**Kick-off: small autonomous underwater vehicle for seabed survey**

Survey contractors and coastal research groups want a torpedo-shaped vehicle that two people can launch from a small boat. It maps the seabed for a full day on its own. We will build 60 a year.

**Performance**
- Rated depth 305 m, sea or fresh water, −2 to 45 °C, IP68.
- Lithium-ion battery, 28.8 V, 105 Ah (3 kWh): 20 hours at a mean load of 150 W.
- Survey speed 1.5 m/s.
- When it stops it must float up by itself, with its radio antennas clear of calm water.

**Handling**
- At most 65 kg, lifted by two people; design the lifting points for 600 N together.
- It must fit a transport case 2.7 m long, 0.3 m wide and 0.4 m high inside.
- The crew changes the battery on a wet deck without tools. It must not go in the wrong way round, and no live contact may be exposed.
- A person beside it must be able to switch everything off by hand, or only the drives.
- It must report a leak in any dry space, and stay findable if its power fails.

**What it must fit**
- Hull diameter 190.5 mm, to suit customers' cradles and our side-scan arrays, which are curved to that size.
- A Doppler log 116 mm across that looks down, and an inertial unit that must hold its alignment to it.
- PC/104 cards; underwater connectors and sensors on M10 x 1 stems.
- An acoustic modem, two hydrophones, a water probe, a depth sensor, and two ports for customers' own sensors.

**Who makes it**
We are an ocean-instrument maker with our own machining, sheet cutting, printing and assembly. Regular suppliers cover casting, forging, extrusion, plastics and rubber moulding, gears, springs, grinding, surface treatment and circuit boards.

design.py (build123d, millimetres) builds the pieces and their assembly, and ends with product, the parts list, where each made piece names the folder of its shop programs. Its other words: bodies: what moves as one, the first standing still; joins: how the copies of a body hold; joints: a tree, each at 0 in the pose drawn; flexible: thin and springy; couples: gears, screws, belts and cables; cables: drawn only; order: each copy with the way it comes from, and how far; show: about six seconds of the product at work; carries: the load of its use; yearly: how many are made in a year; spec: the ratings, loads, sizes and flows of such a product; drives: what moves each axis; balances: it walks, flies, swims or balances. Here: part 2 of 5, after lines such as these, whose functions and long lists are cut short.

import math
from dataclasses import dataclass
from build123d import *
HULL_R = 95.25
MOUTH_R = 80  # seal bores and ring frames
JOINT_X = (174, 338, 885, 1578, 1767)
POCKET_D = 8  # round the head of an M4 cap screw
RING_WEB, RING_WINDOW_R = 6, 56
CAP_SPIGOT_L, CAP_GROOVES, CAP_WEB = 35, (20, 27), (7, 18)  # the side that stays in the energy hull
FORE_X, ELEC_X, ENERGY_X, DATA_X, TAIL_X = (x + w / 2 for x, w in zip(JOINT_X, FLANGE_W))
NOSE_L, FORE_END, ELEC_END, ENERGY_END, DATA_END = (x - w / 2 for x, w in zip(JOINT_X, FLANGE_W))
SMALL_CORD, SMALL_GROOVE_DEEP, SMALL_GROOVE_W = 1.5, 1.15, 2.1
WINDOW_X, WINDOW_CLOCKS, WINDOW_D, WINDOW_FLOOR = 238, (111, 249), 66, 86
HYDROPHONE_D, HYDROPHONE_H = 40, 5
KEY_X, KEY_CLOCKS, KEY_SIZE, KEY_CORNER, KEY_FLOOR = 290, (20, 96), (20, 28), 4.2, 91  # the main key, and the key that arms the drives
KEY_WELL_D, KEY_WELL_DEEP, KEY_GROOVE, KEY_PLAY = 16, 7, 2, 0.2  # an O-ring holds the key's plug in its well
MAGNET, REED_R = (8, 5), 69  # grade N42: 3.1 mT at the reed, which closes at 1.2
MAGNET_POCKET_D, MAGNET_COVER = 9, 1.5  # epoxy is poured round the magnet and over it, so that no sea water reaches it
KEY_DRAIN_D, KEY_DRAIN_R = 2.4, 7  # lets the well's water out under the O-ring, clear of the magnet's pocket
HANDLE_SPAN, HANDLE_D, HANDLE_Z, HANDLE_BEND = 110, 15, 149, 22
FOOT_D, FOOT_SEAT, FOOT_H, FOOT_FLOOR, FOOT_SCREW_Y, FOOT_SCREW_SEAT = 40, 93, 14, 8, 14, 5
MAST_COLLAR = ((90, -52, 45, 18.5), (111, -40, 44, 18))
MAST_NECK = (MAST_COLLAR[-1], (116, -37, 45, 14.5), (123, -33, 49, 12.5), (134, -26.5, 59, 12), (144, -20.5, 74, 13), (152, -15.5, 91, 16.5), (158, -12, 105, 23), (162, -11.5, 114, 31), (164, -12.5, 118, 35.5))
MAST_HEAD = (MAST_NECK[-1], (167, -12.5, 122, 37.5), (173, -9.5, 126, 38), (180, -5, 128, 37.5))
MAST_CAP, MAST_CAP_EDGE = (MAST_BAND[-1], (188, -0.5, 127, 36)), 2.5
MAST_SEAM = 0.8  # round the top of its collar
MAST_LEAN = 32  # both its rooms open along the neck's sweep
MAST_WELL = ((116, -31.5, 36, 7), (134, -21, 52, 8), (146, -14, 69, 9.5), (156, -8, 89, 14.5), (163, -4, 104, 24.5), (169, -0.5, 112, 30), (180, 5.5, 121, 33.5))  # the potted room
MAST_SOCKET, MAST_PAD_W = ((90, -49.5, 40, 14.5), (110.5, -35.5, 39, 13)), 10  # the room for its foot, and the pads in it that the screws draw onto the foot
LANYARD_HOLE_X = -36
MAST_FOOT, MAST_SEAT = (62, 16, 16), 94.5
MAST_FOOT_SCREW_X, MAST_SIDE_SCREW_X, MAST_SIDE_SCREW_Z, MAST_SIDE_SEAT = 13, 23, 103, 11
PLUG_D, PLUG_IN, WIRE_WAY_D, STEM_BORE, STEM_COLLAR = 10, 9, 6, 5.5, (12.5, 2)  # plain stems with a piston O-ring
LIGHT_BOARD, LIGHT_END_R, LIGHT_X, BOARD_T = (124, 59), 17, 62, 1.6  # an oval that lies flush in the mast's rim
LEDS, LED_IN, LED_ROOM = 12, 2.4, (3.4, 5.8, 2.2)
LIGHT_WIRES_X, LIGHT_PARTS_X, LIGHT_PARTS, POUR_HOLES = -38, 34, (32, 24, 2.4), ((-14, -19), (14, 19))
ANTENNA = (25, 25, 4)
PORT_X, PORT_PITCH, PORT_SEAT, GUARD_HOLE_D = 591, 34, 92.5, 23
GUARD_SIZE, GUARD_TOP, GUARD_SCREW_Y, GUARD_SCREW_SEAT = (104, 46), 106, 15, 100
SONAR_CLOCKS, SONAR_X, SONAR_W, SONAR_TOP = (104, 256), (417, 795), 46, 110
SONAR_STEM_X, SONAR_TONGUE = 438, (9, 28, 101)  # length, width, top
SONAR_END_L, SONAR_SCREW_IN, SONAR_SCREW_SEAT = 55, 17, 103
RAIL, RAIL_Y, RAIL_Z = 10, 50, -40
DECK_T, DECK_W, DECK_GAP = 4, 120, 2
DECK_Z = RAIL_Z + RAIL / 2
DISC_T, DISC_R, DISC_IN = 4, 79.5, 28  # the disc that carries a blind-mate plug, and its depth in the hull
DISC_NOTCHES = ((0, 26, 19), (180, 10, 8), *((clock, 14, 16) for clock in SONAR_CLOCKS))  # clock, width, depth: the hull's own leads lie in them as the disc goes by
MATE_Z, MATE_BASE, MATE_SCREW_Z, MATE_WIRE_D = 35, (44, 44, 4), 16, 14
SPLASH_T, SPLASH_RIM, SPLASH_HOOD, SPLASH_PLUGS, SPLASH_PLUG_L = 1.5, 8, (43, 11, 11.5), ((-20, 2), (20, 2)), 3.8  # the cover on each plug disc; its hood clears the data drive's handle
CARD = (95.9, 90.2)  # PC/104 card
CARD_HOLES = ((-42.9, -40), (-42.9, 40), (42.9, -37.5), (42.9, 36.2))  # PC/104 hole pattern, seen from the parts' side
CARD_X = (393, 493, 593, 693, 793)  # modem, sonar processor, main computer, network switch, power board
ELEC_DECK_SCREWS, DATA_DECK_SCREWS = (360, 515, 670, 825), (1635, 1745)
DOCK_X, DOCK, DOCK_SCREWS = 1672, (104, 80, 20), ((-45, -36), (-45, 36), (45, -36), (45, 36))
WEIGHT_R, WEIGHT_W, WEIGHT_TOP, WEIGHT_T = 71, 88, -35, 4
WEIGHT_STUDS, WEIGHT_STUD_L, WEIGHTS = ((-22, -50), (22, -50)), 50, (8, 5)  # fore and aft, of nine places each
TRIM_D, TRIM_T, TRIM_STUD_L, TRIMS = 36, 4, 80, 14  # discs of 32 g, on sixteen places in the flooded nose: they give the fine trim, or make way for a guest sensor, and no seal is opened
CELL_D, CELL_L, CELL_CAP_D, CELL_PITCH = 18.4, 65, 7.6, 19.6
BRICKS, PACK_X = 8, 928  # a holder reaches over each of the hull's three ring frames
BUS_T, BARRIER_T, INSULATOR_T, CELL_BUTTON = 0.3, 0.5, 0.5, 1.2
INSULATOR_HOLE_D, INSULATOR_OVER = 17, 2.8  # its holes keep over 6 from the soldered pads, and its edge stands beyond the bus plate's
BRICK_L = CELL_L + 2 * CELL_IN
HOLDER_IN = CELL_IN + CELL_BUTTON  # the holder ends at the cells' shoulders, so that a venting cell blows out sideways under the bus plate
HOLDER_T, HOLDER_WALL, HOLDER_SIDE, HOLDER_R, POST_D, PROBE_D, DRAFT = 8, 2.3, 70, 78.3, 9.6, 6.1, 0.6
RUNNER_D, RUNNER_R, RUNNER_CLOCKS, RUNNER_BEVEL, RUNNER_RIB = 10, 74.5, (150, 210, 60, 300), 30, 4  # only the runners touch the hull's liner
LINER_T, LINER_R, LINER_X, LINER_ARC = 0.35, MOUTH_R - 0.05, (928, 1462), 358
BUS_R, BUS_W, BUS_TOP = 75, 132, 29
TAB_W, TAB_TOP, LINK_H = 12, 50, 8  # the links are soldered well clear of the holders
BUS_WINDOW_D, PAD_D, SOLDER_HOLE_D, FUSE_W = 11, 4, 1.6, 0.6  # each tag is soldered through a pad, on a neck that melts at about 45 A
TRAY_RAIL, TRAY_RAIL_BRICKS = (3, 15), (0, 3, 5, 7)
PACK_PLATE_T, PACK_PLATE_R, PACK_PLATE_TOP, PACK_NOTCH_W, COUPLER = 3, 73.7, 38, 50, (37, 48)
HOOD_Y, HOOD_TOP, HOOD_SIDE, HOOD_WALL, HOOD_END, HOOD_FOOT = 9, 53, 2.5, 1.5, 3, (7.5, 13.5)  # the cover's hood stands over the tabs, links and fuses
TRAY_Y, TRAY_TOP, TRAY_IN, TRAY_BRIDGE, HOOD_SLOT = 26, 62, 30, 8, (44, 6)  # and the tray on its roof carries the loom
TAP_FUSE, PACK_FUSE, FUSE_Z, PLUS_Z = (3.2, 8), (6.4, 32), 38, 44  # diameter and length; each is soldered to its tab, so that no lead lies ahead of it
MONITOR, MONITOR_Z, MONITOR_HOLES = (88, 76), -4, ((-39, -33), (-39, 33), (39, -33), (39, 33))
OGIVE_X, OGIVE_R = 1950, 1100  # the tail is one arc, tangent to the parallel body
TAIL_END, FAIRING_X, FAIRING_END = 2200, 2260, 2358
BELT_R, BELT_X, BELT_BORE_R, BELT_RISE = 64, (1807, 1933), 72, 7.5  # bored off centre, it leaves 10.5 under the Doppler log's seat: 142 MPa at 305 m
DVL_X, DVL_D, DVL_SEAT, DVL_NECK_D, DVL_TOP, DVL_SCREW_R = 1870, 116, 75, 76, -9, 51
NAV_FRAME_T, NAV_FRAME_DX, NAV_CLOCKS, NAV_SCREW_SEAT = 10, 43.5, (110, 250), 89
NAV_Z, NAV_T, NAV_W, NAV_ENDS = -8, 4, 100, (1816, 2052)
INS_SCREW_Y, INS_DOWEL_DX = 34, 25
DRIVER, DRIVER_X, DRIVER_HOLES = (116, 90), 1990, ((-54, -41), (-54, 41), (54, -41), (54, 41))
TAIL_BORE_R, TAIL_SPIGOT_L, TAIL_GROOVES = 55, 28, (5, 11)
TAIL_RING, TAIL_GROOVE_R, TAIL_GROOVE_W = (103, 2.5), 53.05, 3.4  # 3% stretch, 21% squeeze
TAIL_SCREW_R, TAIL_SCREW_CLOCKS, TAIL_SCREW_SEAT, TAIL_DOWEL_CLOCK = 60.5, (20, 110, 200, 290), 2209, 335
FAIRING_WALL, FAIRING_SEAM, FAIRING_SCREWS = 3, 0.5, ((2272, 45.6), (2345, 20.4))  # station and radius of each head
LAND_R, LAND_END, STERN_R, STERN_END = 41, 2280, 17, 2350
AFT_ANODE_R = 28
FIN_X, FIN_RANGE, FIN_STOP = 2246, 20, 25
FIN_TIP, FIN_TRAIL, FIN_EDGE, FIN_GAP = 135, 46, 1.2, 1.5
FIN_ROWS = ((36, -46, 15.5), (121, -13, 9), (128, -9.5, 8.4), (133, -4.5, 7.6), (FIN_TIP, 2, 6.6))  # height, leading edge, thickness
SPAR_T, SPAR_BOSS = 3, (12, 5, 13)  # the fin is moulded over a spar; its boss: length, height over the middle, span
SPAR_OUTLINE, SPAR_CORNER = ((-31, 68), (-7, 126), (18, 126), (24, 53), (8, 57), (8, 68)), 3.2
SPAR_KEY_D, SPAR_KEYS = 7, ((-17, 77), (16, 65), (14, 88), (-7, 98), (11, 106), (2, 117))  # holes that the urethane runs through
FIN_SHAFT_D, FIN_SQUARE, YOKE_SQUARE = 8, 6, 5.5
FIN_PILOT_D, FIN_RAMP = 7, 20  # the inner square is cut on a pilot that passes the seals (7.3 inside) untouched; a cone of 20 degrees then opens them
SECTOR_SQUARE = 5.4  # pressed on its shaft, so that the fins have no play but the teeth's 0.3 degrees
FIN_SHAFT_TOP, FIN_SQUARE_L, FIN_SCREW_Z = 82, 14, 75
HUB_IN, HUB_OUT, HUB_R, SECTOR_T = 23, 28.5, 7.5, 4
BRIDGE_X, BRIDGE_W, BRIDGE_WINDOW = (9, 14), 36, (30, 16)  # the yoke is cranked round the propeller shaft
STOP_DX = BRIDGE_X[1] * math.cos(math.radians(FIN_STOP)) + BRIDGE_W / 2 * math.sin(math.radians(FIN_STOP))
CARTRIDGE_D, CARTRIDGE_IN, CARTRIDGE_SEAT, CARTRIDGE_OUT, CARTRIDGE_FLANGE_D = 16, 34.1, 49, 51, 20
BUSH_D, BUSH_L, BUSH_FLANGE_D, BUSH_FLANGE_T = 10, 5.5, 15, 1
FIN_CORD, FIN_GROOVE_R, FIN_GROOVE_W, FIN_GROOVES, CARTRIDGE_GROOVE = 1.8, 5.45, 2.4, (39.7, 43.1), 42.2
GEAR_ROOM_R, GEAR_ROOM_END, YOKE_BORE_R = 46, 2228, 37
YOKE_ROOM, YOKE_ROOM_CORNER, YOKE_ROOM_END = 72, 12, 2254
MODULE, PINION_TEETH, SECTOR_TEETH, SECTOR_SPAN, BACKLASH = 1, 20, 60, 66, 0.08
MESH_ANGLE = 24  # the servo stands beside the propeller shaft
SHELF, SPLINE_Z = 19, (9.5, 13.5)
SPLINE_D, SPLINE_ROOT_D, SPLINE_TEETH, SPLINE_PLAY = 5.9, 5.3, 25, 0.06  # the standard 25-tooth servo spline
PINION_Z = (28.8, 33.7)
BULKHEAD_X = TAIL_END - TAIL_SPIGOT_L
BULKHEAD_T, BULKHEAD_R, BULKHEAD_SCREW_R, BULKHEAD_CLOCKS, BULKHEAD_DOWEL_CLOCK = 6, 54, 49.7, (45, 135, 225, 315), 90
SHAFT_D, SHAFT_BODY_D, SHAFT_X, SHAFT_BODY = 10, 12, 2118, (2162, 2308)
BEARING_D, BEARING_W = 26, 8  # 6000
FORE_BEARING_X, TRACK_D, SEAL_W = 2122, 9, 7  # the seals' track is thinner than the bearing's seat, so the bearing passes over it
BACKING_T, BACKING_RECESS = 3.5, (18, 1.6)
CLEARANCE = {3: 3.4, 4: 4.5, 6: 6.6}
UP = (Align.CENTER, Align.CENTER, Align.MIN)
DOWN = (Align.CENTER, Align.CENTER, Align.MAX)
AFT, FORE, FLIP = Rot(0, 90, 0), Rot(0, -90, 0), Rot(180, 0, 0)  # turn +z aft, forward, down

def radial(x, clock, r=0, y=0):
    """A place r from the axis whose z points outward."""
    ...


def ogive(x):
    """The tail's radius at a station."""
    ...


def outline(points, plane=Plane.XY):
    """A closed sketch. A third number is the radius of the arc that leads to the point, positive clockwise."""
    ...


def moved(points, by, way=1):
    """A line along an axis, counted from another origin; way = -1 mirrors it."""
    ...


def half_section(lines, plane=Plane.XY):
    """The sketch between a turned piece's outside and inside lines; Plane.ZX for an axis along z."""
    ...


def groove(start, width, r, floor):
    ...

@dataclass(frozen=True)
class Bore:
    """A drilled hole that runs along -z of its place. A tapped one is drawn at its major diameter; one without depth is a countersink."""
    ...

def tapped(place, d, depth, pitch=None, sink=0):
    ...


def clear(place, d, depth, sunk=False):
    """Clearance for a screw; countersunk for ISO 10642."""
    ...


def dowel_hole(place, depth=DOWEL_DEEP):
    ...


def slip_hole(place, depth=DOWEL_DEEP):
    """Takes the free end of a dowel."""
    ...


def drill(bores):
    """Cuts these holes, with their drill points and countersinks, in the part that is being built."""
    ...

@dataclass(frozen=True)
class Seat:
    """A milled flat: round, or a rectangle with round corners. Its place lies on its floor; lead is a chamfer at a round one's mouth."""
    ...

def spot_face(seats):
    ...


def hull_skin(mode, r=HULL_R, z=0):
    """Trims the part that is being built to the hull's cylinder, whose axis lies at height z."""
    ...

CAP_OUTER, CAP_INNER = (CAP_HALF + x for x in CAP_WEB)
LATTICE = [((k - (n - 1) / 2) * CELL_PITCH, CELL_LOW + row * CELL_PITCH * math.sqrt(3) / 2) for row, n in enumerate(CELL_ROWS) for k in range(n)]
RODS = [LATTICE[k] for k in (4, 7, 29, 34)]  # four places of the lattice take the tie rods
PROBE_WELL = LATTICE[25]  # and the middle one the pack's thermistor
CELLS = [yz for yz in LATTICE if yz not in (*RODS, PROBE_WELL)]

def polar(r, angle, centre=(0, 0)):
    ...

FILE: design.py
FOOT_LINES = ([(0, FOOT_D / 2 - 0.3), (0.3, FOOT_D / 2), (4, FOOT_D / 2), (FOOT_H, HANDLE_D / 2 + 1.5, -16)],
              [(0, CLEARANCE[6] / 2), (FOOT_FLOOR, CLEARANCE[6] / 2), (FOOT_FLOOR, HANDLE_D / 2 + 0.1), (FOOT_H, HANDLE_D / 2 + 0.1)])
FOOT_SEATS = [Seat(Pos(0, y, FOOT_SCREW_SEAT), POCKET_D, height=9) for y in (-FOOT_SCREW_Y, FOOT_SCREW_Y)]
FOOT_BORES = [clear(FLIP, 6, FOOT_FLOOR, sunk=True), *(clear(seat.place, 4, 6) for seat in FOOT_SEATS)]


def make_handle_foot():
    with BuildPart() as foot:
        revolve(half_section(FOOT_LINES, Plane.ZX), Axis.Z)
        spot_face(FOOT_SEATS)
        drill(FOOT_BORES)
    return foot.part


def mast_section(z, front, back, half, inset=0):
    with BuildSketch(Plane.XY.offset(z)) as sketch:
        with Locations(((front + back) / 2, 0)):
            Ellipse((back - front) / 2 - inset, half - inset)
    return sketch.sketch


def oval_arcs(length, width, end_r):
    """The four arcs of an oval, anticlockwise from its +x end: centre, radius, first and last angle."""
    a, b = length / 2 - end_r, width / 2
    side_r = (a**2 + b**2 - end_r**2) / (2 * (b - end_r))
    turn = math.degrees(math.atan2(side_r - b, a))
    return [((a, 0), end_r, -turn, turn), ((0, b - side_r), side_r, turn, 180 - turn), ((-a, 0), end_r, 180 - turn, 180 + turn), ((0, side_r - b), side_r, 180 + turn, 360 - turn)]


def light_outline(play=0):
    with BuildSketch() as oval:
        with BuildLine():
            for centre, r, first, last in LIGHT_ARCS:
                CenterArc(centre, r + play, first, last - first)
        make_face()
    return oval.sketch


LIGHT_ARCS = oval_arcs(*LIGHT_BOARD, LIGHT_END_R)
LED_SPOTS = [(polar(r - LED_IN, angle, centre), angle) for angle in range(180 // LEDS, 360, 360 // LEDS)
             for centre, r, first, last in LIGHT_ARCS if (angle - first) % 360 < last - first]  # place on the board, and the way it shines
MAST_RIM, MAST_TOP = MAST_HEAD[-1][0], MAST_CAP[-1][0]
MAST_FOOT_TOP = MAST_SEAT + MAST_FOOT[2]
MAST_SIDE_SCREWS = [Pos(x, 0, MAST_SIDE_SCREW_Z) * Rot(turn, 0, 0) * Pos(0, 0, MAST_SIDE_SEAT) for turn in (90, -90) for x in (-MAST_SIDE_SCREW_X, MAST_SIDE_SCREW_X)]
MAST_STEM_TOP = MAST_FOOT_TOP + PLUG_IN
MAST_BORES = [Bore(Pos(0, 0, MAST_FOOT_TOP) * FLIP, PLUG_D + 0.2, MAST_WELL[0][0] - MAST_FOOT_TOP + 1)]
LIGHT_PLACE = Pos(LIGHT_X, 0, MAST_RIM - BOARD_T)
MAST_WAY = ((0, 0, MAST_STEM_TOP + 2), (LIGHT_X + LIGHT_WIRES_X, 0, MAST_RIM - BOARD_T))


def mast_loft(rows, inset=0):
    with BuildPart() as body:
        loft([mast_section(*row, inset) for row in rows])
    return body.part


def mast_well(play=0):
    """The room that the resin fills. The light board lies with its ends in two seats of the rim."""
    with BuildPart() as well:
        add(mast_loft(MAST_WELL, play))
        extrude(LIGHT_PLACE * light_outline(0.4 - play), BOARD_T, taper=-MAST_LEAN - 3)
    return well.part


def mast_socket():
    """The room in the collar for the foot; its pads lean with it."""
    low, rise = MAST_SOCKET[0][0], MAST_FOOT_TOP - MAST_SOCKET[0][0]
    sweep = lambda z: (z - MAST_SIDE_SCREW_Z) * math.tan(math.radians(MAST_LEAN))
    with BuildPart() as socket:
        add(mast_loft(MAST_SOCKET))
        for x, y in ((i * MAST_SIDE_SCREW_X, j * (MAST_FOOT[1] / 2 + 0.05 + MAST_PAD_W / 2)) for i in (-1, 1) for j in (-1, 1)):
            for z, draft in ((low, rise * math.tan(math.radians(DRAFT))), (MAST_FOOT_TOP, 0)):
                with BuildSketch(Plane.XY.offset(z)):
                    with Locations((x + sweep(z), y)):
                        Rectangle(MAST_PAD_W - 4 * draft, MAST_PAD_W - 2 * draft)
            loft(mode=Mode.SUBTRACT)
    return socket.part


def moulded_mast():
    seam = mast_section(*MAST_COLLAR[-1], -3) - mast_section(*MAST_COLLAR[-1], MAST_SEAM)
    with BuildPart() as mast:
        for rows in (MAST_COLLAR, MAST_NECK, MAST_HEAD):
            add(mast_loft(rows))
        hull_skin(Mode.SUBTRACT, HULL_R + 0.2)
        extrude(seam, -MAST_SEAM, mode=Mode.SUBTRACT)
        add([mast_well(), mast_socket()], mode=Mode.SUBTRACT)
        with Locations((LANYARD_HOLE_X, 0, MAST_SIDE_SCREW_Z)):
            Cylinder(1.5, 40, rotation=(90, 0, 0), mode=Mode.SUBTRACT)
        with Locations(*MAST_SIDE_SCREWS):
            Cylinder(3.2, 8, align=UP, mode=Mode.SUBTRACT)
            Cylinder(CLEARANCE[3] / 2, 4, align=DOWN, mode=Mode.SUBTRACT)
        with Locations(*((x, 0, HULL_R - 1) for x in (-6, 0, 6))):  # drain notches
            Box(2.5, 40, 4, mode=Mode.SUBTRACT)
    return mast.part


def make_mast():
    """Swept mast over its foot; the origin is on the hull's axis. It is potted solid, so it holds no air and bears no pressure."""
    with BuildPart() as mast:
        add(moulded_mast())
        drill(MAST_BORES)
    return mast.part


def antenna_room():  # in the cap's underside
    with BuildPart() as room:
        with BuildSketch(Plane.XY.offset(MAST_RIM)):
            with Locations((LIGHT_X, 0)):
                RectangleRounded(ANTENNA[0] + 3, ANTENNA[1] + 3, 3)
        extrude(amount=ANTENNA[2] + 0.5, taper=5)
    return room.part


def make_mast_cap():
    """Flat oval lid over the band of light."""
    with BuildPart() as cap:
        add(mast_loft(MAST_CAP))
        fillet(cap.edges().sort_by(Axis.Z)[-1], MAST_CAP_EDGE)
        add(antenna_room(), mode=Mode.SUBTRACT)
    return cap.part


MAST_FOOT_SEATS = [Seat(Pos(side * MAST_FOOT_SCREW_X, 0, MAST_FOOT[2] - 4.5), POCKET_D, height=4.5) for side in (-1, 1)]
COLLAR_SEAT = Seat(Pos(0, 0, MAST_FOOT[2] - STEM_COLLAR[1] - 0.1), STEM_COLLAR[0] + 0.4, height=3)
MAST_FOOT_BORES = [Bore(Pos(0, 0, MAST_FOOT[2]), PLUG_D + 0.8, 17), *(clear(seat.place, 4, 12.5) for seat in MAST_FOOT_SEATS),
                   *(tapped(Pos(x, -MAST_FOOT[1] / 2, MAST_SIDE_SCREW_Z - MAST_SEAT) * Rot(90, 0, 0), 3, 17.5) for x in (-MAST_SIDE_SCREW_X, MAST_SIDE_SCREW_X))]


def make_mast_foot():
    with BuildPart() as foot:
        with BuildSketch():
            RectangleRounded(*MAST_FOOT[:2], 5)
        extrude(amount=MAST_FOOT[2])
        spot_face([*MAST_FOOT_SEATS, COLLAR_SEAT])
        drill(MAST_FOOT_BORES)
    return foot.part


PLUG_R, PLUG_GROOVE = PLUG_D / 2 - 0.03, 2.5
PLUG_END = [(0, PLUG_R - 0.5), (0.8, PLUG_R), *groove(PLUG_GROOVE, SMALL_GROOVE_W, PLUG_R, PLUG_D / 2 - SMALL_GROOVE_DEEP)]
MAST_STEM_L = MAST_FOOT[2] + 2 * PLUG_IN
MAST_STEM_LINES = ([*PLUG_END, *groove(MAST_STEM_L - PLUG_IN - STEM_COLLAR[1] - 0.1, STEM_COLLAR[1], PLUG_R, STEM_COLLAR[0] / 2), *moved(PLUG_END[:2], MAST_STEM_L, -1)], [(0, STEM_BORE / 2), (MAST_STEM_L, STEM_BORE / 2)])


def make_mast_stem():  # potted into the mast with the leads, it is plugged through the foot into the hull
    with BuildPart() as stem:
        revolve(half_section(MAST_STEM_LINES, Plane.ZX), Axis.Z)
    return stem.part


def make_port_guard():
    """Low fairing round the Ethernet and charge sockets; the origin is on the hull's axis."""
    length, width = GUARD_SIZE
    with BuildPart() as guard:
        for z, inset in ((HULL_R - 4, 0), (GUARD_TOP - 5, 0.5), (GUARD_TOP, 5)):
            with BuildSketch(Plane.XY.offset(z)):
                SlotOverall(length - 3 * inset, width - inset)
        loft(ruled=True)
        hull_skin(Mode.SUBTRACT)
        with Locations((0, 0, GUARD_TOP)):
            with GridLocations(PORT_PITCH, 0, 2, 1):
                Hole(GUARD_HOLE_D / 2)
            with GridLocations(0, 2 * GUARD_SCREW_Y, 1, 2):
                CounterBoreHole(CLEARANCE[4] / 2, POCKET_D / 2, GUARD_TOP - GUARD_SCREW_SEAT)
    return guard.part


def sonar_section(x, width, top):
    with BuildSketch(Plane.YZ.offset(x)) as sketch:
        with Locations((0, top)):
            RectangleRounded(width, top - 80, min(6, width / 2.5), align=(Align.CENTER, Align.MAX))
    return sketch.sketch


def make_sonar_end():
    """Rounded end that clamps a side-scan array by its tongue; the origin is on the hull's axis."""
    rows = ((0, 1, 0), (0.3, 0.97, 0.4), (0.6, 0.82, 2.5), (0.85, 0.54, 6.5), (1, 0.2, 11.5))  # share of length and width, drop
    with BuildPart() as end:
        loft([sonar_section(along * SONAR_END_L, wide * SONAR_W, SONAR_TOP - drop) for along, wide, drop in rows])
        hull_skin(Mode.SUBTRACT)
        with Locations((0, 0, SONAR_TONGUE[2])):
            Box(2 * SONAR_TONGUE[0] + 0.6, SONAR_TONGUE[1] + 0.6, 20, align=DOWN, mode=Mode.SUBTRACT)
        with Locations((SONAR_SCREW_IN, 0, SONAR_TOP + 1)):
            CounterBoreHole(CLEARANCE[4] / 2, POCKET_D / 2, SONAR_TOP + 1 - SONAR_SCREW_SEAT)
    return end.part


def make_acoustic_window():  # urethane, cast onto the hydrophone in its well, so that no air lies in the sound's way
    with BuildPart() as window:
        Cylinder(WINDOW_D / 2 - 0.02, 12, align=UP)
        hull_skin(Mode.INTERSECT, z=-WINDOW_FLOOR)
        Cylinder(HYDROPHONE_D / 2 + 0.02, HYDROPHONE_H, align=UP, mode=Mode.SUBTRACT)
    return window.part


KEY_EYE_Z, KEY_END, KEY_PLUG_R = HULL_R - KEY_FLOOR + 2.5, 0.5 - KEY_WELL_DEEP, KEY_WELL_D / 2 - KEY_PLAY
KEY_PLUG = [(KEY_END, KEY_PLUG_R - 0.5), (KEY_END + 0.8, KEY_PLUG_R), *groove(KEY_END + KEY_GROOVE, SMALL_GROOVE_W, KEY_PLUG_R, KEY_WELL_D / 2 - SMALL_GROOVE_DEEP), (0, KEY_PLUG_R)]


def make_switch_key():
    """Magnet key with an eye for its lanyard: its reed is closed while it is in, and opens when it is pulled."""
    with BuildPart() as key:
        with BuildSketch():
            RectangleRounded(*(size - 2 * KEY_PLAY for size in KEY_SIZE), KEY_CORNER)
        extrude(amount=6)
        hull_skin(Mode.INTERSECT, z=-KEY_FLOOR)
        revolve(half_section((KEY_PLUG, None), Plane.ZX), Axis.Z)
        with BuildSketch(Plane.XZ):
            with Locations((0, KEY_EYE_Z - 1)):
                SlotOverall(10, 8, rotation=90)
            with Locations((0, KEY_EYE_Z)):
                Circle(1.8, mode=Mode.SUBTRACT)
        extrude(amount=2, both=True)
        with Locations((0, 0, KEY_END)):
            Cylinder(MAGNET_POCKET_D / 2, MAGNET_COVER + MAGNET[1], align=UP, mode=Mode.SUBTRACT)
            with Locations((0, KEY_DRAIN_R)):
                Cylinder(KEY_DRAIN_D / 2, 12, align=UP, mode=Mode.SUBTRACT)
    return key.part


# ================================================================ Chassis
ELEC_RAIL = (JOINT_X[1] + RING_WEB / 2, ELEC_END - DISC_IN - DISC_T)
DATA_RAIL = (DATA_X + DISC_IN + DISC_T, JOINT_X[4] - RING_WEB / 2)


def rail_bores(ends, screws):
    return [tapped(FORE, 4, 9.5), tapped(Pos(ends[1] - ends[0], 0, 0) * AFT, 4, 9.5), *(tapped(Pos(x - ends[0], 0, RAIL / 2), 4, 12) for x in screws)]


def rail(ends, screws):
    with BuildPart() as bar:
        Box(ends[1] - ends[0], RAIL, RAIL, align=(Align.MIN, Align.CENTER, Align.CENTER))
        drill(rail_bores(ends, screws))
    return bar.part


def make_long_rail():
    return rail(ELEC_RAIL, ELEC_DECK_SCREWS)


def make_short_rail():
    return rail(DATA_RAIL, DATA_DECK_SCREWS)


def deck_bores(ends, taps):
    return [tapped(Pos(x - ends[0], y, DECK_T), 3, DECK_T + 1.5) for x, y in taps]


def deck(ends, screws, taps):
    with BuildPart() as plate:
        with BuildSketch():
            with Locations((DECK_GAP, 0)):
                RectangleRounded(ends[1] - ends[0] - 2 * DECK_GAP, DECK_W, 4, align=(Align.MIN, Align.CENTER))
            with Locations(*((x - ends[0], side * RAIL_Y) for x in screws for side in (-1, 1))):
                Circle(CLEARANCE[4] / 2, mode=Mode.SUBTRACT)
        extrude(amount=DECK_T)
        drill(deck_bores(ends, taps))
    return plate.part


CARD_POSTS = [(x + dx, y) for x in CARD_X for dx, y in CARD_HOLES]
DOCK_POSTS = [(DOCK_X + dx, y) for dx, y in DOCK_SCREWS]


def make_electronics_deck():
    return deck(ELEC_RAIL, ELEC_DECK_SCREWS, CARD_POSTS)


def make_data_deck():
    return deck(DATA_RAIL, DATA_DECK_SCREWS, DOCK_POSTS)


DISC_BORES = [*(tapped(Pos(0, MATE_Z + side * MATE_SCREW_Z, DISC_T), 4, DISC_T + 2) for side in (-1, 1)), *(tapped(Pos(*stud, DISC_T), 6, DISC_T + 2) for stud in WEIGHT_STUDS),
              *(Bore(Pos(*plug, DISC_T), KEY_WELL_D, DISC_T + 1, sink=KEY_WELL_D + 1.2) for plug in SPLASH_PLUGS)]


def make_plug_disc():
    """Closes a chassis and carries its blind-mate plug and its ballast; the data drive is drawn out through its slot."""
    with BuildPart() as disc:
        with BuildSketch():
            Circle(DISC_R)
            with Locations((0, MATE_Z)):
                Circle(MATE_WIRE_D / 2 + 2, mode=Mode.SUBTRACT)
            with Locations((-RAIL_Y, RAIL_Z), (RAIL_Y, RAIL_Z)):
                Circle(CLEARANCE[4] / 2, mode=Mode.SUBTRACT)
            with Locations((0, DECK_Z + DECK_T + DOCK[2] / 2)):
                RectangleRounded(DOCK[1], DOCK[2] + 4, 4, mode=Mode.SUBTRACT)
            with Locations((-48, 25), (48, 25)):
                Circle(17, mode=Mode.SUBTRACT)
            for clock, width, depth in DISC_NOTCHES:
                with Locations(Rot(0, 0, clock) * Pos(0, DISC_R)):
                    RectangleRounded(width, 2 * depth, 4, mode=Mode.SUBTRACT)
        extrude(amount=DISC_T)
        drill(DISC_BORES)
    return disc.part


SPLASH_GROOVE = 0.8 - SPLASH_PLUG_L
SPLASH_PLUG = [(-SPLASH_PLUG_L, KEY_PLUG_R - 0.5), (0.5 - SPLASH_PLUG_L, KEY_PLUG_R), *groove(SPLASH_GROOVE, SMALL_GROOVE_W, KEY_PLUG_R, KEY_WELL_D / 2 - SMALL_GROOVE_DEEP), (0, KEY_PLUG_R)]


def make_splash_cover():
    """Keeps spray out of a chassis while the energy section is off. Two O-rings hold it, and a hand lifts it off by its hood; the plug and the ballast stand out through it."""
    with BuildSketch() as ballast_room:
        Circle(DISC_R - SPLASH_RIM)
        with Locations((0, WEIGHT_TOP + 0.5)):
            Rectangle(2 * DISC_R, DISC_R, align=(Align.CENTER, Align.MAX), mode=Mode.INTERSECT)
        fillet(ballast_room.vertices(), 3)
    with BuildPart() as cover:
        with BuildSketch():
            Circle(DISC_R)
            with Locations((0, MATE_Z)):
                RectangleRounded(MATE_BASE[0] + 0.6, MATE_BASE[1] + 0.6, 5, mode=Mode.SUBTRACT)
            add(ballast_room.sketch, mode=Mode.SUBTRACT)
        extrude(amount=SPLASH_T)
        with Locations((0, DECK_Z + DECK_T + DOCK[2] / 2)):
            Box(*SPLASH_HOOD, align=UP)
            Box(SPLASH_HOOD[0] - 2 * SPLASH_T, SPLASH_HOOD[1] - 2 * SPLASH_T, SPLASH_HOOD[2] - SPLASH_T, align=UP, mode=Mode.SUBTRACT)
        for plug in SPLASH_PLUGS:
            place = Pos(*plug)
            revolve(place * half_section((SPLASH_PLUG, None), Plane.ZX), Axis(place))
    return cover.part


def make_ballast_weight():
    with BuildPart() as weight:
        with BuildSketch() as plate:
            Circle(WEIGHT_R)
            with Locations((0, WEIGHT_TOP)):
                Rectangle(WEIGHT_W, WEIGHT_R, align=(Align.CENTER, Align.MAX), mode=Mode.INTERSECT)
            fillet(plate.vertices(), 3)
            with Locations(*WEIGHT_STUDS):
                Circle(CLEARANCE[6] / 2, mode=Mode.SUBTRACT)
        extrude(amount=WEIGHT_T)
    return weight.part


def make_trim_weight():
    return sleeve(TRIM_D, CLEARANCE[4], TRIM_T)


NAV_FRAME_R = BELT_BORE_R - 0.03
NAV_SCREW_R = math.sqrt(NAV_FRAME_R**2 - (BELT_RISE * math.sin(turn := math.radians(NAV_CLOCKS[0]))) ** 2) + BELT_RISE * math.cos(turn)
NAV_FRAME_BORES = [*(tapped(Rot(0, 0, clock) * Pos(0, NAV_SCREW_R + 0.2, 0) * Rot(-90, 0, 0), 4, 11) for clock in NAV_CLOCKS),
                   *(tapped(Pos(side * INS_SCREW_Y, NAV_Z, 0) * Rot(-90, 0, 0), 4, 11.5) for side in (-1, 1))]


def nav_frame_outline():
    """An arch that lies in the tail's belt; the Doppler log's cable passes under it."""
    with BuildSketch() as frame:
        with Locations((0, BELT_RISE)):
            Circle(NAV_FRAME_R)
        with Locations((0, NAV_Z)):
            Rectangle(2 * MOUTH_R, 30, align=(Align.CENTER, Align.MAX), mode=Mode.INTERSECT)
        with Locations((0, NAV_Z - 17)):
            RectangleRounded(80, 30, 7, align=(Align.CENTER, Align.MAX), mode=Mode.SUBTRACT)
    return frame.sketch


def make_navigation_frame():
    with BuildPart() as frame:
        extrude(nav_frame_outline(), NAV_FRAME_T / 2, both=True)
        drill(NAV_FRAME_BORES)
    return frame.part


INS_SCREWS = [(side * NAV_FRAME_DX, y) for side in (-1, 1) for y in (-INS_SCREW_Y, INS_SCREW_Y)]
NAV_PLATE_BORES = [*(dowel_hole(Pos(side * INS_DOWEL_DX, 0, NAV_T), NAV_T + 1) for side in (-1, 1)),
                   *(tapped(Pos(DRIVER_X - DVL_X + x, y, NAV_T), 3, NAV_T + 1.5) for x, y in DRIVER_HOLES)]


def make_navigation_plate():
    """One rigid mount for the inertial unit and the Doppler log; its aft half carries the tail controller."""
    with BuildPart() as plate:
        with BuildSketch():
            with Locations((NAV_ENDS[0] - DVL_X, 0)):
                RectangleRounded(NAV_ENDS[1] - NAV_ENDS[0], NAV_W, 5, align=(Align.MIN, Align.CENTER))
            with Locations(*INS_SCREWS):
                Circle(CLEARANCE[4] / 2, mode=Mode.SUBTRACT)
        extrude(amount=NAV_T)
        drill(NAV_PLATE_BORES)
    return plate.part


# ================================================================ Battery pack
TRAY_RAIL_Z = LATTICE[16][1]
RUNNERS = [polar(RUNNER_R, 90 + clock) for clock in RUNNER_CLOCKS]  # each stands on a rib from a tie rod's post
HOLDER_BORES = [Bore(Pos(0, TRAY_RAIL_Z, HOLDER_T / 2) * turn * Pos(0, 0, HOLDER_SIDE), 2.3, 8) for turn in (AFT, FORE)]


def drafted(r, height, mode=Mode.ADD):
    """A boss that narrows upward, or a hole that widens."""
    lean = height * math.tan(math.radians(DRAFT))
    Cone(r, r + lean if mode == Mode.SUBTRACT else r - lean, height, align=UP, mode=mode)


def moulded_holder():
    """One end of a brick; the cells are bonded in its sockets. Its posts meet those of its neighbours, so that the tie rods don't squeeze the cells' ends."""
    socket, seat = CELL_D / 2 + 0.05, RUNNER_D / 2 + 0.05
    with BuildPart() as holder:
        with BuildSketch():
            with Locations((0, TRAY_RAIL_Z)):
                Rectangle(2 * HOLDER_SIDE, 6)
            for rod, runner in zip(RODS, RUNNERS):
                SlotCenterPoint((Vector(rod) + Vector(runner)) / 2, runner, RUNNER_RIB)
        extrude(amount=HOLDER_T, taper=DRAFT)
        with Locations(*LATTICE):
            drafted(socket + HOLDER_WALL, HOLDER_T)
        with Locations(*RUNNERS):
            drafted(seat + HOLDER_WALL, HOLDER_T)
            drafted(seat, HOLDER_T, Mode.SUBTRACT)
        drafted(HOLDER_R, HOLDER_T, Mode.INTERSECT)
        with Locations(*CELLS):
            drafted(socket, HOLDER_T, Mode.SUBTRACT)
        with Locations(*((*yz, HOLDER_WALL) for yz in (*RODS, PROBE_WELL))):
            drafted(socket, HOLDER_T, Mode.SUBTRACT)
        for turn, length in ((Rot(0, 0, 0), BRICK_L / 2 - HOLDER_IN), (FLIP, HOLDER_IN)):
            with Locations(*(Pos(*yz) * turn for yz in RODS)):
                drafted(POST_D / 2, length)
                drafted(2.1, length, Mode.SUBTRACT)
        with Locations(PROBE_WELL):
            drafted(POST_D / 2, HOLDER_T)
            drafted(PROBE_D / 2 + 0.05, HOLDER_T, Mode.SUBTRACT)
    return holder.part

def make_cell_holder():
    with BuildPart() as holder:
        add(moulded_holder())
        drill(HOLDER_BORES)
    return holder.part


def brick_face(over=0):
    """Covers the ends of a brick's cells, clear of its posts and runners."""
    with BuildSketch() as face:
        Circle(BUS_R + over)
        with Locations((0, BUS_TOP + over)):
            Rectangle(BUS_W + 2 * over, 2 * BUS_R, align=(Align.CENTER, Align.MAX), mode=Mode.INTERSECT)
        with Locations(*RODS, PROBE_WELL, *RUNNERS[:2]):
            Circle(POST_D / 2 + 0.7, mode=Mode.SUBTRACT)
    return face.sketch


def make_bus_plate():  # its pads lie on the cells' tags, and the rest of it stands clear of the cans
    with BuildSketch() as window:
        Circle(BUS_WINDOW_D / 2)
        Circle(PAD_D / 2, mode=Mode.SUBTRACT)
        Rectangle(FUSE_W, BUS_WINDOW_D, align=(Align.CENTER, Align.MIN), mode=Mode.SUBTRACT)
        Circle(SOLDER_HOLE_D / 2)
    with BuildPart() as plate:
        with BuildSketch():
            add(brick_face())
            with Locations((0, TAB_TOP)):
                RectangleRounded(TAB_W, TAB_TOP - BUS_TOP + 2, 2, align=(Align.CENTER, Align.MAX))
            with Locations(*CELLS):
                add(window.sketch, mode=Mode.SUBTRACT)
        extrude(amount=BUS_T)
    return plate.part


def make_bus_link():  # soldered between the tabs of two bricks
    with BuildPart() as link:
        with BuildSketch():
            RectangleRounded(TAB_W, LINK_H, 2)
        extrude(amount=BARRIER_T)
    return link.part


def make_brick_barrier():  # stands between two bricks, so that no current gets round the necks
    with BuildPart() as barrier:
        extrude(brick_face(), BARRIER_T)
    return barrier.part


def make_cell_insulator():  # keeps the positive plate off the cans' rims; phenolic laminate bears the heat of soldering
    with BuildPart() as insulator:
        with BuildSketch():
            add(brick_face(INSULATOR_OVER))
            with Locations(*CELLS):
                Circle(INSULATOR_HOLE_D / 2, mode=Mode.SUBTRACT)
        extrude(amount=INSULATOR_T)
    return insulator.part


PACK_END, SPACER_L = PACK_X + BRICKS * BRICK_L, PACK_X - JOINT_X[2] - CAP_INNER
PACK_PLATE_X = PACK_END + SPACER_L
TRAY_SCREW_X = [k * BRICK_L + HOLDER_IN + HOLDER_T / 2 for k in TRAY_RAIL_BRICKS]
TRAY_RAIL_BORES = [Bore(Pos(x, 0, TRAY_RAIL[0]), 3.8, TRAY_RAIL[0] + 1) for x in TRAY_SCREW_X]
SPACER_D, SPACER_WALL = 8, 1.5
RUNNER_X = ENERGY_X + CAP_SPIGOT_L + 0.5
RUNNER_L = round(PACK_PLATE_X - RUNNER_X - 3.5)


def make_pack_runner():  # shut in between the fore cap and the pack plate; its bevel leads it into the hull
    with BuildPart() as runner:
        Cylinder(RUNNER_D / 2, RUNNER_L + RUNNER_D, align=UP)
        split(bisect_by=Plane(Pos(0, 0, RUNNER_L) * Rot(0, -RUNNER_BEVEL, 0)), keep=Keep.BOTTOM)
    return runner.part


def make_hull_liner():  # polyester film between the pack and the hull, which bridges the bays as the pack slides in
    with BuildPart() as liner:
        with BuildSketch(Plane.XZ):
            with Locations((0, -LINER_R)):
                Rectangle(LINER_X[1] - LINER_X[0], LINER_T, align=(Align.MIN, Align.MIN))
        revolve(axis=Axis.X, revolution_arc=LINER_ARC)
    return liner.part


def make_tray_rail():
    with BuildPart() as bar:
        Box(BRICKS * BRICK_L, TRAY_RAIL[1], TRAY_RAIL[0], align=(Align.MIN, Align.CENTER, Align.MIN))
        drill(TRAY_RAIL_BORES)
    return bar.part


def sleeve(d, bore, length):
    with BuildPart() as tube:
        Cylinder(d / 2, length, align=UP)
        Cylinder(bore / 2, length, align=UP, mode=Mode.SUBTRACT)
    return tube.part


def make_pack_spacer():
    return sleeve(SPACER_D, SPACER_D - 2 * SPACER_WALL, SPACER_L)


COVER_BRICKS = BRICKS // 2
COVER_L = COVER_BRICKS * BRICK_L - 0.3


def make_pack_cover():
    """Half of the hood and its tray, from the pack's end to its middle; only fused leads rise through its roof.
    It sits on the holders' top bosses, and is bonded to one brick only, so that the others stay free on their sprung tie rods."""
    floor, boss_z, boss_r = HOOD_TOP - HOOD_WALL, LATTICE[-1][1], CELL_D / 2 + 0.1 + HOLDER_WALL
    across = lambda x: Plane.YZ.offset(x)
    with BuildPart() as cover:
        with BuildSketch(across(-HOOD_END)):
            with Locations((0, HOOD_TOP)):
                Rectangle(2 * (HOOD_Y + HOOD_SIDE), HOOD_TOP - BUS_TOP - 2, align=(Align.CENTER, Align.MAX))
            with Locations((0, BUS_TOP + 2)):
                Rectangle(2 * HOOD_FOOT[1], 3, align=(Align.CENTER, Align.MIN))
            with Locations((-CELL_PITCH / 2, boss_z), (CELL_PITCH / 2, boss_z)):
                Circle(boss_r, mode=Mode.SUBTRACT)
        extrude(amount=HOOD_END + COVER_L)
        with BuildSketch(across(HOOD_WALL - HOOD_END)):
            with Locations((0, floor)):
                Rectangle(2 * HOOD_Y, floor - BUS_TOP - 5, align=(Align.CENTER, Align.MAX))
                Rectangle(2 * HOOD_FOOT[0], floor, align=(Align.CENTER, Align.MAX))
        extrude(amount=HOOD_END + COVER_L, mode=Mode.SUBTRACT)
        with BuildSketch(across(TRAY_IN)):
            with Locations((0, (floor + TRAY_TOP) / 2)):
                RectangleRounded(2 * TRAY_Y, TRAY_TOP - floor, 2 * HOOD_WALL)
                RectangleRounded(2 * (TRAY_Y - HOOD_WALL), TRAY_TOP - floor - 2 * HOOD_WALL, HOOD_WALL, mode=Mode.SUBTRACT)
        extrude(amount=COVER_L - TRAY_IN)
        with Locations(*(((k + 0.5) * BRICK_L, 0, floor) for k in range(COVER_BRICKS))):
            with Locations((0, 0, 3 * HOOD_WALL)):  # the tray is open but for a bridge over each tab, which keeps the loom in
                Box(BRICK_L - TRAY_BRIDGE, 2 * (TRAY_Y - 2 * HOOD_WALL), TRAY_TOP - floor, align=UP, mode=Mode.SUBTRACT)
        with BuildSketch(Plane.XY.offset(floor)):
            with Locations(*(((k + 0.5) * BRICK_L, 0) for k in range(COVER_BRICKS))):
                SlotOverall(*HOOD_SLOT)
        extrude(amount=HOOD_WALL, mode=Mode.SUBTRACT)
        with BuildSketch(across(-HOOD_END)):  # for the plus lead
            with Locations((0, BUS_TOP)):
                SlotCenterToCenter(2 * (PLUS_Z - BUS_TOP), 5, rotation=90)
        extrude(amount=HOOD_WALL, mode=Mode.SUBTRACT)
    return cover.part


def pack_notch(grow=0):
    with BuildSketch() as notch:
        with Locations((0, PACK_PLATE_TOP - grow)):
            RectangleRounded(PACK_NOTCH_W + 2 * grow, 60, 8 + grow, align=(Align.CENTER, Align.MIN))
    return notch.sketch


COUPLER_PLACE = Pos(*COUPLER, PACK_PLATE_T)
PACK_PLATE_BORES = [*(tapped(Pos(y, MONITOR_Z + z, PACK_PLATE_T), 3, PACK_PLATE_T + 1.5) for y, z in MONITOR_HOLES), tapped(COUPLER_PLACE, 12, PACK_PLATE_T + 2.5, 1)]


def make_pack_plate():
    """Ends the pack. Its monitor and coupler face the hull's aft mouth, where a hand plugs the aft cap's leads in; the pack's leads come through its notch."""
    with BuildPart() as plate:
        with BuildSketch():
            Circle(PACK_PLATE_R)
            add(pack_notch(), mode=Mode.SUBTRACT)
            with Locations(*RODS):
                Circle(CLEARANCE[4] / 2, mode=Mode.SUBTRACT)
        extrude(amount=PACK_PLATE_T)
        drill(PACK_PLATE_BORES)
    return plate.part


# ================================================================ Circuit boards
def bare_board(size, holes, corner=2):
    with BuildPart() as board:
        with BuildSketch():
            RectangleRounded(*size, corner)
            if holes:
                with Locations(*holes):
                    Circle(1.6, mode=Mode.SUBTRACT)
        extrude(amount=BOARD_T)
    return board.part


def make_light_board():
    with BuildPart() as board:
        extrude(light_outline(), BOARD_T)
        with Locations(*((x, y, BOARD_T) for x, y in POUR_HOLES)):  # the resin runs through them, and the air out
            Hole(1.6)
    return board.part


def make_power_board():
    return bare_board(CARD, CARD_HOLES)


def make_battery_monitor():
    return bare_board(MONITOR, MONITOR_HOLES)


def make_tail_controller():
    return bare_board(DRIVER, DRIVER_HOLES)


# ================================================================ Fin housing and fin drives
FIN_CLOCKS = (0, 180, 90, 270)  # upper and lower rudder, port and starboard elevator
TAIL_SPIGOT_R = TAIL_BORE_R - 0.04
CIRCLIP_X = SHAFT_BODY[1] + BEARING_W
BACKING_X = [CIRCLIP_X + 1.2 + k * (BACKING_T + SEAL_W) for k in range(3)]  # two rings, each with its seal, and the end of the last
FIN_HOUSING_LINES = tuple(moved(line, -FIN_X) for line in (
    [(BULKHEAD_X, TAIL_SPIGOT_R - 0.6), (BULKHEAD_X + 1, TAIL_SPIGOT_R),
     *(p for back in TAIL_GROOVES[::-1] for p in groove(TAIL_END - back - TAIL_GROOVE_W, TAIL_GROOVE_W, TAIL_SPIGOT_R, TAIL_GROOVE_R)),
     (TAIL_END, TAIL_SPIGOT_R), (TAIL_END, ogive(TAIL_END) - 0.4), (TAIL_END + 0.4, ogive(TAIL_END + 0.4)), (FAIRING_X, ogive(FAIRING_X), OGIVE_R), (FAIRING_X, LAND_R),
     (LAND_END - 0.5, LAND_R), (LAND_END, LAND_R - 0.5), (LAND_END, STERN_R), (STERN_END - 0.5, STERN_R), (STERN_END, STERN_R - 0.5)],
    [(BULKHEAD_X, GEAR_ROOM_R + 0.5), (BULKHEAD_X + 0.5, GEAR_ROOM_R), (GEAR_ROOM_END, GEAR_ROOM_R), (GEAR_ROOM_END, YOKE_BORE_R), (FIN_X + STOP_DX, YOKE_BORE_R),
     (FIN_X + STOP_DX, 11), (SHAFT_BODY[1], 11), (SHAFT_BODY[1], BEARING_D / 2), *groove(CIRCLIP_X, 1.3, BEARING_D / 2, 13.6),
     (BACKING_X[2] + 1, BEARING_D / 2), (BACKING_X[2] + 3, BEARING_D / 2 + 0.5), (STERN_END, BEARING_D / 2 + 0.5)]))
YOKE_POCKET = Seat(Pos(YOKE_ROOM_END - FIN_X, 0, 0) * FORE, YOKE_ROOM, YOKE_ROOM, YOKE_ROOM_CORNER, YOKE_ROOM_END - GEAR_ROOM_END)
CARTRIDGE_SEATS = [Seat(radial(0, clock, CARTRIDGE_SEAT), CARTRIDGE_FLANGE_D + 1, height=9) for clock in FIN_CLOCKS]
SCALLOPS = [Seat(radial(TAIL_SCREW_SEAT - FIN_X, clock, TAIL_SCREW_R) * AFT, POCKET_D, height=32) for clock in TAIL_SCREW_CLOCKS]
AFT_ANODE = radial(LAND_END - FIN_X, 180, AFT_ANODE_R) * AFT
FIN_HOUSING_SEATS = [YOKE_POCKET, *CARTRIDGE_SEATS, *SCALLOPS]
FIN_HOUSING_BORES = [*(Bore(seat.place, CARTRIDGE_D, 2 * CARTRIDGE_SEAT + 1, sink=CARTRIDGE_D + 1, reamed=True) for seat in CARTRIDGE_SEATS[::2]),  # reamed in line
                     *(Bore(seat.place, CARTRIDGE_D, 0, sink=CARTRIDGE_D + 1) for seat in CARTRIDGE_SEATS[1::2]),
                     *(clear(radial(TAIL_END - FIN_X, clock, TAIL_SCREW_R) * FORE, 4, 14) for clock in TAIL_SCREW_CLOCKS),
                     dowel_hole(radial(TAIL_END - FIN_X, TAIL_DOWEL_CLOCK, TAIL_SCREW_R) * FORE),
                     *(tapped(radial(BULKHEAD_X - FIN_X, clock, BULKHEAD_SCREW_R) * FORE, 3, 7) for clock in BULKHEAD_CLOCKS),
                     slip_hole(radial(BULKHEAD_X - FIN_X, BULKHEAD_DOWEL_CLOCK, BULKHEAD_SCREW_R) * FORE), tapped(AFT_ANODE, 4, 7.4),
                     *(tapped(radial(x - FIN_X, clock, r), 3, 7) for (x, _), r in zip(FAIRING_SCREWS, (LAND_R, STERN_R)) for clock in (90, 270))]


def make_fin_housing():
    """Carries the four fin shafts, and the propeller shaft's located bearing and seals; the origin is where the axes cross."""
    with BuildPart() as housing:
        revolve(half_section(FIN_HOUSING_LINES), Axis.X)
        spot_face(FIN_HOUSING_SEATS)
        drill(FIN_HOUSING_BORES)
    return housing.part


FAIRING_SCREW_PLACES = [radial(x - FAIRING_X, clock, r) for (x, r), clock in zip(FAIRING_SCREWS, (90, 270))]


def make_tail_fairing():
    """Upper or lower half of the flooded cone. A lug on each side reaches over the seam and takes a screw."""
    start, seat = FAIRING_X + 0.4, STERN_END - 12
    outside = [(start, ogive(start)), (FAIRING_END, ogive(FAIRING_END), OGIVE_R)]
    inside = [(start, LAND_R), (LAND_END, LAND_R), (seat, ogive(seat) - FAIRING_WALL, OGIVE_R), (seat, STERN_R), (STERN_END + 0.3, STERN_R), (STERN_END + 0.3, 13), (FAIRING_END, 13)]
    with BuildPart() as fairing:
        revolve(half_section((moved(outside, -FAIRING_X), moved(inside, -FAIRING_X))), Axis.X)
        with BuildPart(mode=Mode.INTERSECT):
            with Locations((0, 0, FAIRING_SEAM)):
                Box(300, 300, 100, align=UP)
            for place in FAIRING_SCREW_PLACES:
                with Locations(place):
                    Cylinder(5.5, 24)
                with Locations(FLIP * place):
                    Cylinder(6, 24, mode=Mode.SUBTRACT)
        for (x, _), r in zip(FAIRING_SCREWS, (LAND_R, STERN_R)):  # the lugs pass the housing on their way in
            with Locations((x - FAIRING_X, 0, 0)):
                Box(14, 2 * r, 10, align=DOWN, mode=Mode.SUBTRACT)
        drill(clear(place, 3, 7, sunk=True) for place in FAIRING_SCREW_PLACES)
        spot_face(Seat(place, 6.9) for place in FAIRING_SCREW_PLACES)
    return fairing.part


FOIL_SHARES = (1, 0.8, 0.6, 0.4, 0.25, 0.12, 0.04, 0.01)


def foil(s, thick, edge):
    """Half the thickness of a four-digit section with a blunt trailing edge, at a share of its chord."""
    return 5 * thick * (0.2969 * s**0.5 - 0.126 * s - 0.3516 * s**2 + 0.2843 * s**3 - 0.1036 * s**4) + edge / 2 * s


def foil_outline(z, one_side, nose, other_side):
    with BuildSketch(Plane.XY.offset(z)) as sketch:
        with BuildLine():
            Spline(*one_side, nose, *other_side[::-1])
            Line(other_side[0], one_side[0])
        make_face()
    return sketch.sketch


def fin_section(z, lead, thick):
    side = lambda way: [(lead + s * (FIN_TRAIL - lead), way * foil(s, thick, FIN_EDGE)) for s in FOIL_SHARES]
    return foil_outline(z, side(1), (lead, 0), side(-1))


FIN_SCREW = Pos(0, 0, FIN_SCREW_Z) * Rot(-90, 0, 0) * Pos(0, 0, SPAR_BOSS[1])
COLLAR_Z, COLLAR_T, COLLAR_D = CARTRIDGE_OUT + BUSH_FLANGE_T + 0.1, 1.5, 12  # each pair floats 0.2
INNER_SQUARE, SHAFT_SQUARE, FIN_PLAY = YOKE_SQUARE - 0.08, FIN_SQUARE - 0.08, 0.3
SPAR_LOW = FIN_SHAFT_TOP - FIN_SQUARE_L
SPAR_GROOVE = Seat(Pos(0, SHAFT_SQUARE / 2, FIN_SCREW_Z) * Rot(90, 0, 0), FIN_SQUARE, FIN_SQUARE_L + 6, 2.2, (SHAFT_SQUARE + SPAR_T) / 2)
SPAR_BORES = [clear(FIN_SCREW, 3, 3, sunk=True), *(Bore(Pos(x, SPAR_T / 2, z) * Rot(-90, 0, 0), SPAR_KEY_D, SPAR_T + 0.5) for x, z in SPAR_KEYS)]


def spar_outline():
    with BuildSketch(Plane.XZ) as web:
        add(outline(SPAR_OUTLINE))
        fillet(web.vertices(), SPAR_CORNER)
    return web.sketch


def spar_boss():
    with BuildSketch(Plane.XZ) as boss:
        with Locations((0, SPAR_LOW)):
            RectangleRounded(SPAR_BOSS[0], SPAR_BOSS[2], 2, align=(Align.CENTER, Align.MIN))
    return boss.sketch


def make_fin_spar():  # the shaft's square lies in its groove, and the screw draws it against the groove's floor
    with BuildPart() as spar:
        extrude(spar_outline(), SPAR_T / 2, both=True)
        extrude(spar_boss(), -SPAR_BOSS[1])
        spot_face([SPAR_GROOVE])
        drill(SPAR_BORES)
    return spar.part


def fin_root():
    """The tail's shape, which the fin's root follows across a gap."""
    root = [(x - FIN_X, ogive(x) + FIN_GAP) for x in (FIN_X - 60, FIN_X + 60)]
    with BuildPart() as tail:
        revolve(half_section(([root[0], (*root[1], OGIVE_R)], None)), Axis.X)
    return tail.part


def fin_socket():
    """The way of the shaft through the urethane and along the spar's groove, with room for the screw's tip."""
    with BuildPart() as socket:
        Cylinder((FIN_SHAFT_D + FIN_PLAY) / 2, SPAR_LOW, align=UP)
        with Locations((0, SHAFT_SQUARE / 2)):
            Box(FIN_SQUARE, FIN_SQUARE + 2 * FIN_PLAY, FIN_SHAFT_TOP, align=(Align.CENTER, Align.MAX, Align.MIN))
    return socket.part


def fin_skin():
    with BuildPart() as skin:
        loft([fin_section(*row) for row in FIN_ROWS], ruled=True)
        spot_face([Seat(FIN_SCREW, SPAR_BORES[0].sink + 0.6)])
        drill(SPAR_BORES[:1])
    return skin.part


def make_fin():
    """All-moving fin; the origin is where the axes cross."""
    with BuildPart() as fin:
        add(fin_skin())
        add([fin_root(), fin_socket(), make_fin_spar()], mode=Mode.SUBTRACT)
    return fin.part


FIN_SHAFT_R = FIN_SHAFT_D / 2 - 0.02
PILOT_END = HUB_OUT + SECTOR_T + 0.3
FIN_PILOT = [(HUB_IN, FIN_PILOT_D / 2 - 0.6), (HUB_IN + 1.6, FIN_PILOT_D / 2), (PILOT_END + 0.2, FIN_PILOT_D / 2),
             (PILOT_END + 0.2 + (FIN_SHAFT_R - FIN_PILOT_D / 2) / math.tan(math.radians(FIN_RAMP)), FIN_SHAFT_R)]
FIN_SHAFT_LINES = ([*FIN_PILOT, (COLLAR_Z, FIN_SHAFT_R), (COLLAR_Z, COLLAR_D / 2), (COLLAR_Z + COLLAR_T, COLLAR_D / 2),
                    (COLLAR_Z + COLLAR_T, FIN_SHAFT_R), (FIN_SHAFT_TOP - 0.5, FIN_SHAFT_R), (FIN_SHAFT_TOP, FIN_SHAFT_R - 0.5)], None)
FIN_SQUARES = ((INNER_SQUARE, HUB_IN, PILOT_END), (SHAFT_SQUARE, FIN_SHAFT_TOP - FIN_SQUARE_L, FIN_SHAFT_TOP))
PIN_Z, PIN_D = (HUB_IN + HUB_OUT) / 2, 2
FIN_SHAFT_BORES = [Bore(Pos(INNER_SQUARE / 2, 0, PIN_Z) * AFT, PIN_D, 7), tapped(Pos(0, -SHAFT_SQUARE / 2, FIN_SCREW_Z) * Rot(90, 0, 0), 3, 7.5)]


def make_fin_shaft():  # the collar takes the water's push
    with BuildPart() as shaft:
        revolve(half_section(FIN_SHAFT_LINES, Plane.ZX), Axis.Z)
        for square, low, high in FIN_SQUARES:
            with BuildSketch(Plane.XY.offset(low)):
                Circle(FIN_SHAFT_D)
                Rectangle(square, square, mode=Mode.SUBTRACT)
            extrude(amount=high - low, mode=Mode.SUBTRACT)
        drill(FIN_SHAFT_BORES)
    return shaft.part


CARTRIDGE_R, CARTRIDGE_BORE_R = CARTRIDGE_D / 2 + 0.015, FIN_SHAFT_D / 2 + 0.1
BUSH_SEAT = [(0, BUSH_D / 2 + 0.3), (0.3, BUSH_D / 2), (BUSH_L - BUSH_FLANGE_T + 0.2, BUSH_D / 2), (BUSH_L - BUSH_FLANGE_T + 0.2, CARTRIDGE_BORE_R)]
CARTRIDGE_LINES = ([(CARTRIDGE_IN, CARTRIDGE_R - 0.5), (CARTRIDGE_IN + 1, CARTRIDGE_R), *groove(CARTRIDGE_GROOVE, SMALL_GROOVE_W, CARTRIDGE_R, CARTRIDGE_D / 2 - SMALL_GROOVE_DEEP),
                    (CARTRIDGE_SEAT, CARTRIDGE_R), (CARTRIDGE_SEAT, CARTRIDGE_FLANGE_D / 2), (CARTRIDGE_OUT - 0.3, CARTRIDGE_FLANGE_D / 2), (CARTRIDGE_OUT, CARTRIDGE_FLANGE_D / 2 - 0.3)],
                   [*moved(BUSH_SEAT, CARTRIDGE_IN), *(p for z in FIN_GROOVES for p in groove(z, FIN_GROOVE_W, CARTRIDGE_BORE_R, FIN_GROOVE_R)), *moved(BUSH_SEAT, CARTRIDGE_OUT, -1)])


def make_seal_cartridge():  # two bushes with two seals between them
    with BuildPart() as cartridge:
        revolve(half_section(CARTRIDGE_LINES, Plane.ZX), Axis.Z)
    return cartridge.part


YOKE_BORES = [Bore(Pos(-HUB_R, 0, side * PIN_Z) * FORE, PIN_D, HUB_R + BRIDGE_X[1] + 1) for side in (-1, 1)]
YOKE_CORNER = 3.2


def yoke_plan():
    """The yoke as seen along the fin shafts: a round hub that widens to the bridge."""
    (near, far), half = BRIDGE_X, BRIDGE_W / 2
    touch = math.atan2(half, near) + math.acos(HUB_R / math.hypot(near, half))
    x, y = HUB_R * math.cos(touch), HUB_R * math.sin(touch)
    return outline([(x, y), (near, half), (far, half), (far, -half), (near, -half), (x, -y), (x, y, HUB_R)])


def make_yoke():  # its corners are the hard stops
    with BuildPart() as yoke:
        extrude(yoke_plan(), HUB_OUT, both=True)
        with BuildSketch(Plane.XZ):
            with Locations((BRIDGE_X[0], 0)):
                Rectangle(2 * BRIDGE_X[0], 2 * HUB_IN, align=(Align.MAX, Align.CENTER))
        extrude(amount=BRIDGE_W, both=True, mode=Mode.SUBTRACT)
        with BuildSketch(Plane.YZ):
            RectangleRounded(*BRIDGE_WINDOW, YOKE_CORNER)
        extrude(amount=BRIDGE_X[1], mode=Mode.SUBTRACT)
        Box(YOKE_SQUARE, YOKE_SQUARE, 2 * HUB_OUT, mode=Mode.SUBTRACT)
        drill(YOKE_BORES)
    return yoke.part


def gear_outline(teeth):
    """Involute teeth of 20 degrees, with one tooth on +x."""
    pitch_r = MODULE * teeth / 2
    base, root, tip = pitch_r * math.cos(math.radians(20)), pitch_r - 1.25 * MODULE, pitch_r + MODULE
    roll = lambda r: math.tan(a := math.acos(min(base / r, 1))) - a
    half = lambda r: (math.pi * MODULE / 2 - BACKLASH) / (2 * pitch_r) + roll(pitch_r) - roll(r)
    flank = (max(base, root), pitch_r, tip)
    with BuildSketch() as gear:
        with BuildLine():
            for k in range(teeth):
                spot = lambda r, side, k=k: (r * math.cos(a := 2 * math.pi * k / teeth + side * half(r)), r * math.sin(a))
                for side in (-1, 1):
                    ThreePointArc(*(spot(r, side) for r in flank))
                    if base > root:
                        Line(spot(root, side), spot(base, side))
                RadiusArc(spot(tip, -1), spot(tip, 1), -tip)
                RadiusArc(spot(root, 1), spot(root, -1, k + 1), -root)
        make_face()
    return gear.sketch


def sector_blank():
    """The sector before its teeth are cut: a hub and a wedge that points to the pinion."""
    tip = MODULE * (SECTOR_TEETH / 2 + 1)
    first, last = (180 - MESH_ANGLE + side * SECTOR_SPAN / 2 for side in (-1, 1))
    return outline([polar(HUB_R, first - 75), polar(tip - 3, first), polar(tip, first), (*polar(tip, last), -tip), polar(tip - 3, last), polar(HUB_R, last + 75),
                    (*polar(HUB_R, first - 75), -HUB_R)])


def make_sector_gear():
    with BuildPart() as sector:
        extrude(gear_outline(SECTOR_TEETH), SECTOR_T)
        extrude(sector_blank(), SECTOR_T, mode=Mode.INTERSECT)
        Box(SECTOR_SQUARE, SECTOR_SQUARE, SECTOR_T, align=UP, mode=Mode.SUBTRACT)
    return sector.part


PINION_H, PINION_SEAT = PINION_Z[1] - PINION_Z[0], SHELF + SPLINE_Z[1] - PINION_Z[0]
PINION_INSIDE = [(0, SPLINE_ROOT_D / 2), (PINION_SEAT, SPLINE_ROOT_D / 2), (PINION_SEAT, CLEARANCE[3] / 2), (PINION_H, CLEARANCE[3] / 2)]


def serration(play=0):
    """The corners of the servo's spline."""
    radii = [(d + play) / 2 for d in (SPLINE_D, SPLINE_ROOT_D)] * SPLINE_TEETH
    return [(r * math.cos(a := math.pi * k / SPLINE_TEETH), r * math.sin(a)) for k, r in enumerate(radii)]


def make_pinion():  # screwed down on the servo's spline
    with BuildPart() as pinion:
        extrude(gear_outline(PINION_TEETH), PINION_H)
        revolve(half_section((PINION_INSIDE, None), Plane.ZX), Axis.Z, mode=Mode.SUBTRACT)
        extrude(outline(serration(SPLINE_PLAY)), PINION_SEAT, mode=Mode.SUBTRACT)
    return pinion.part
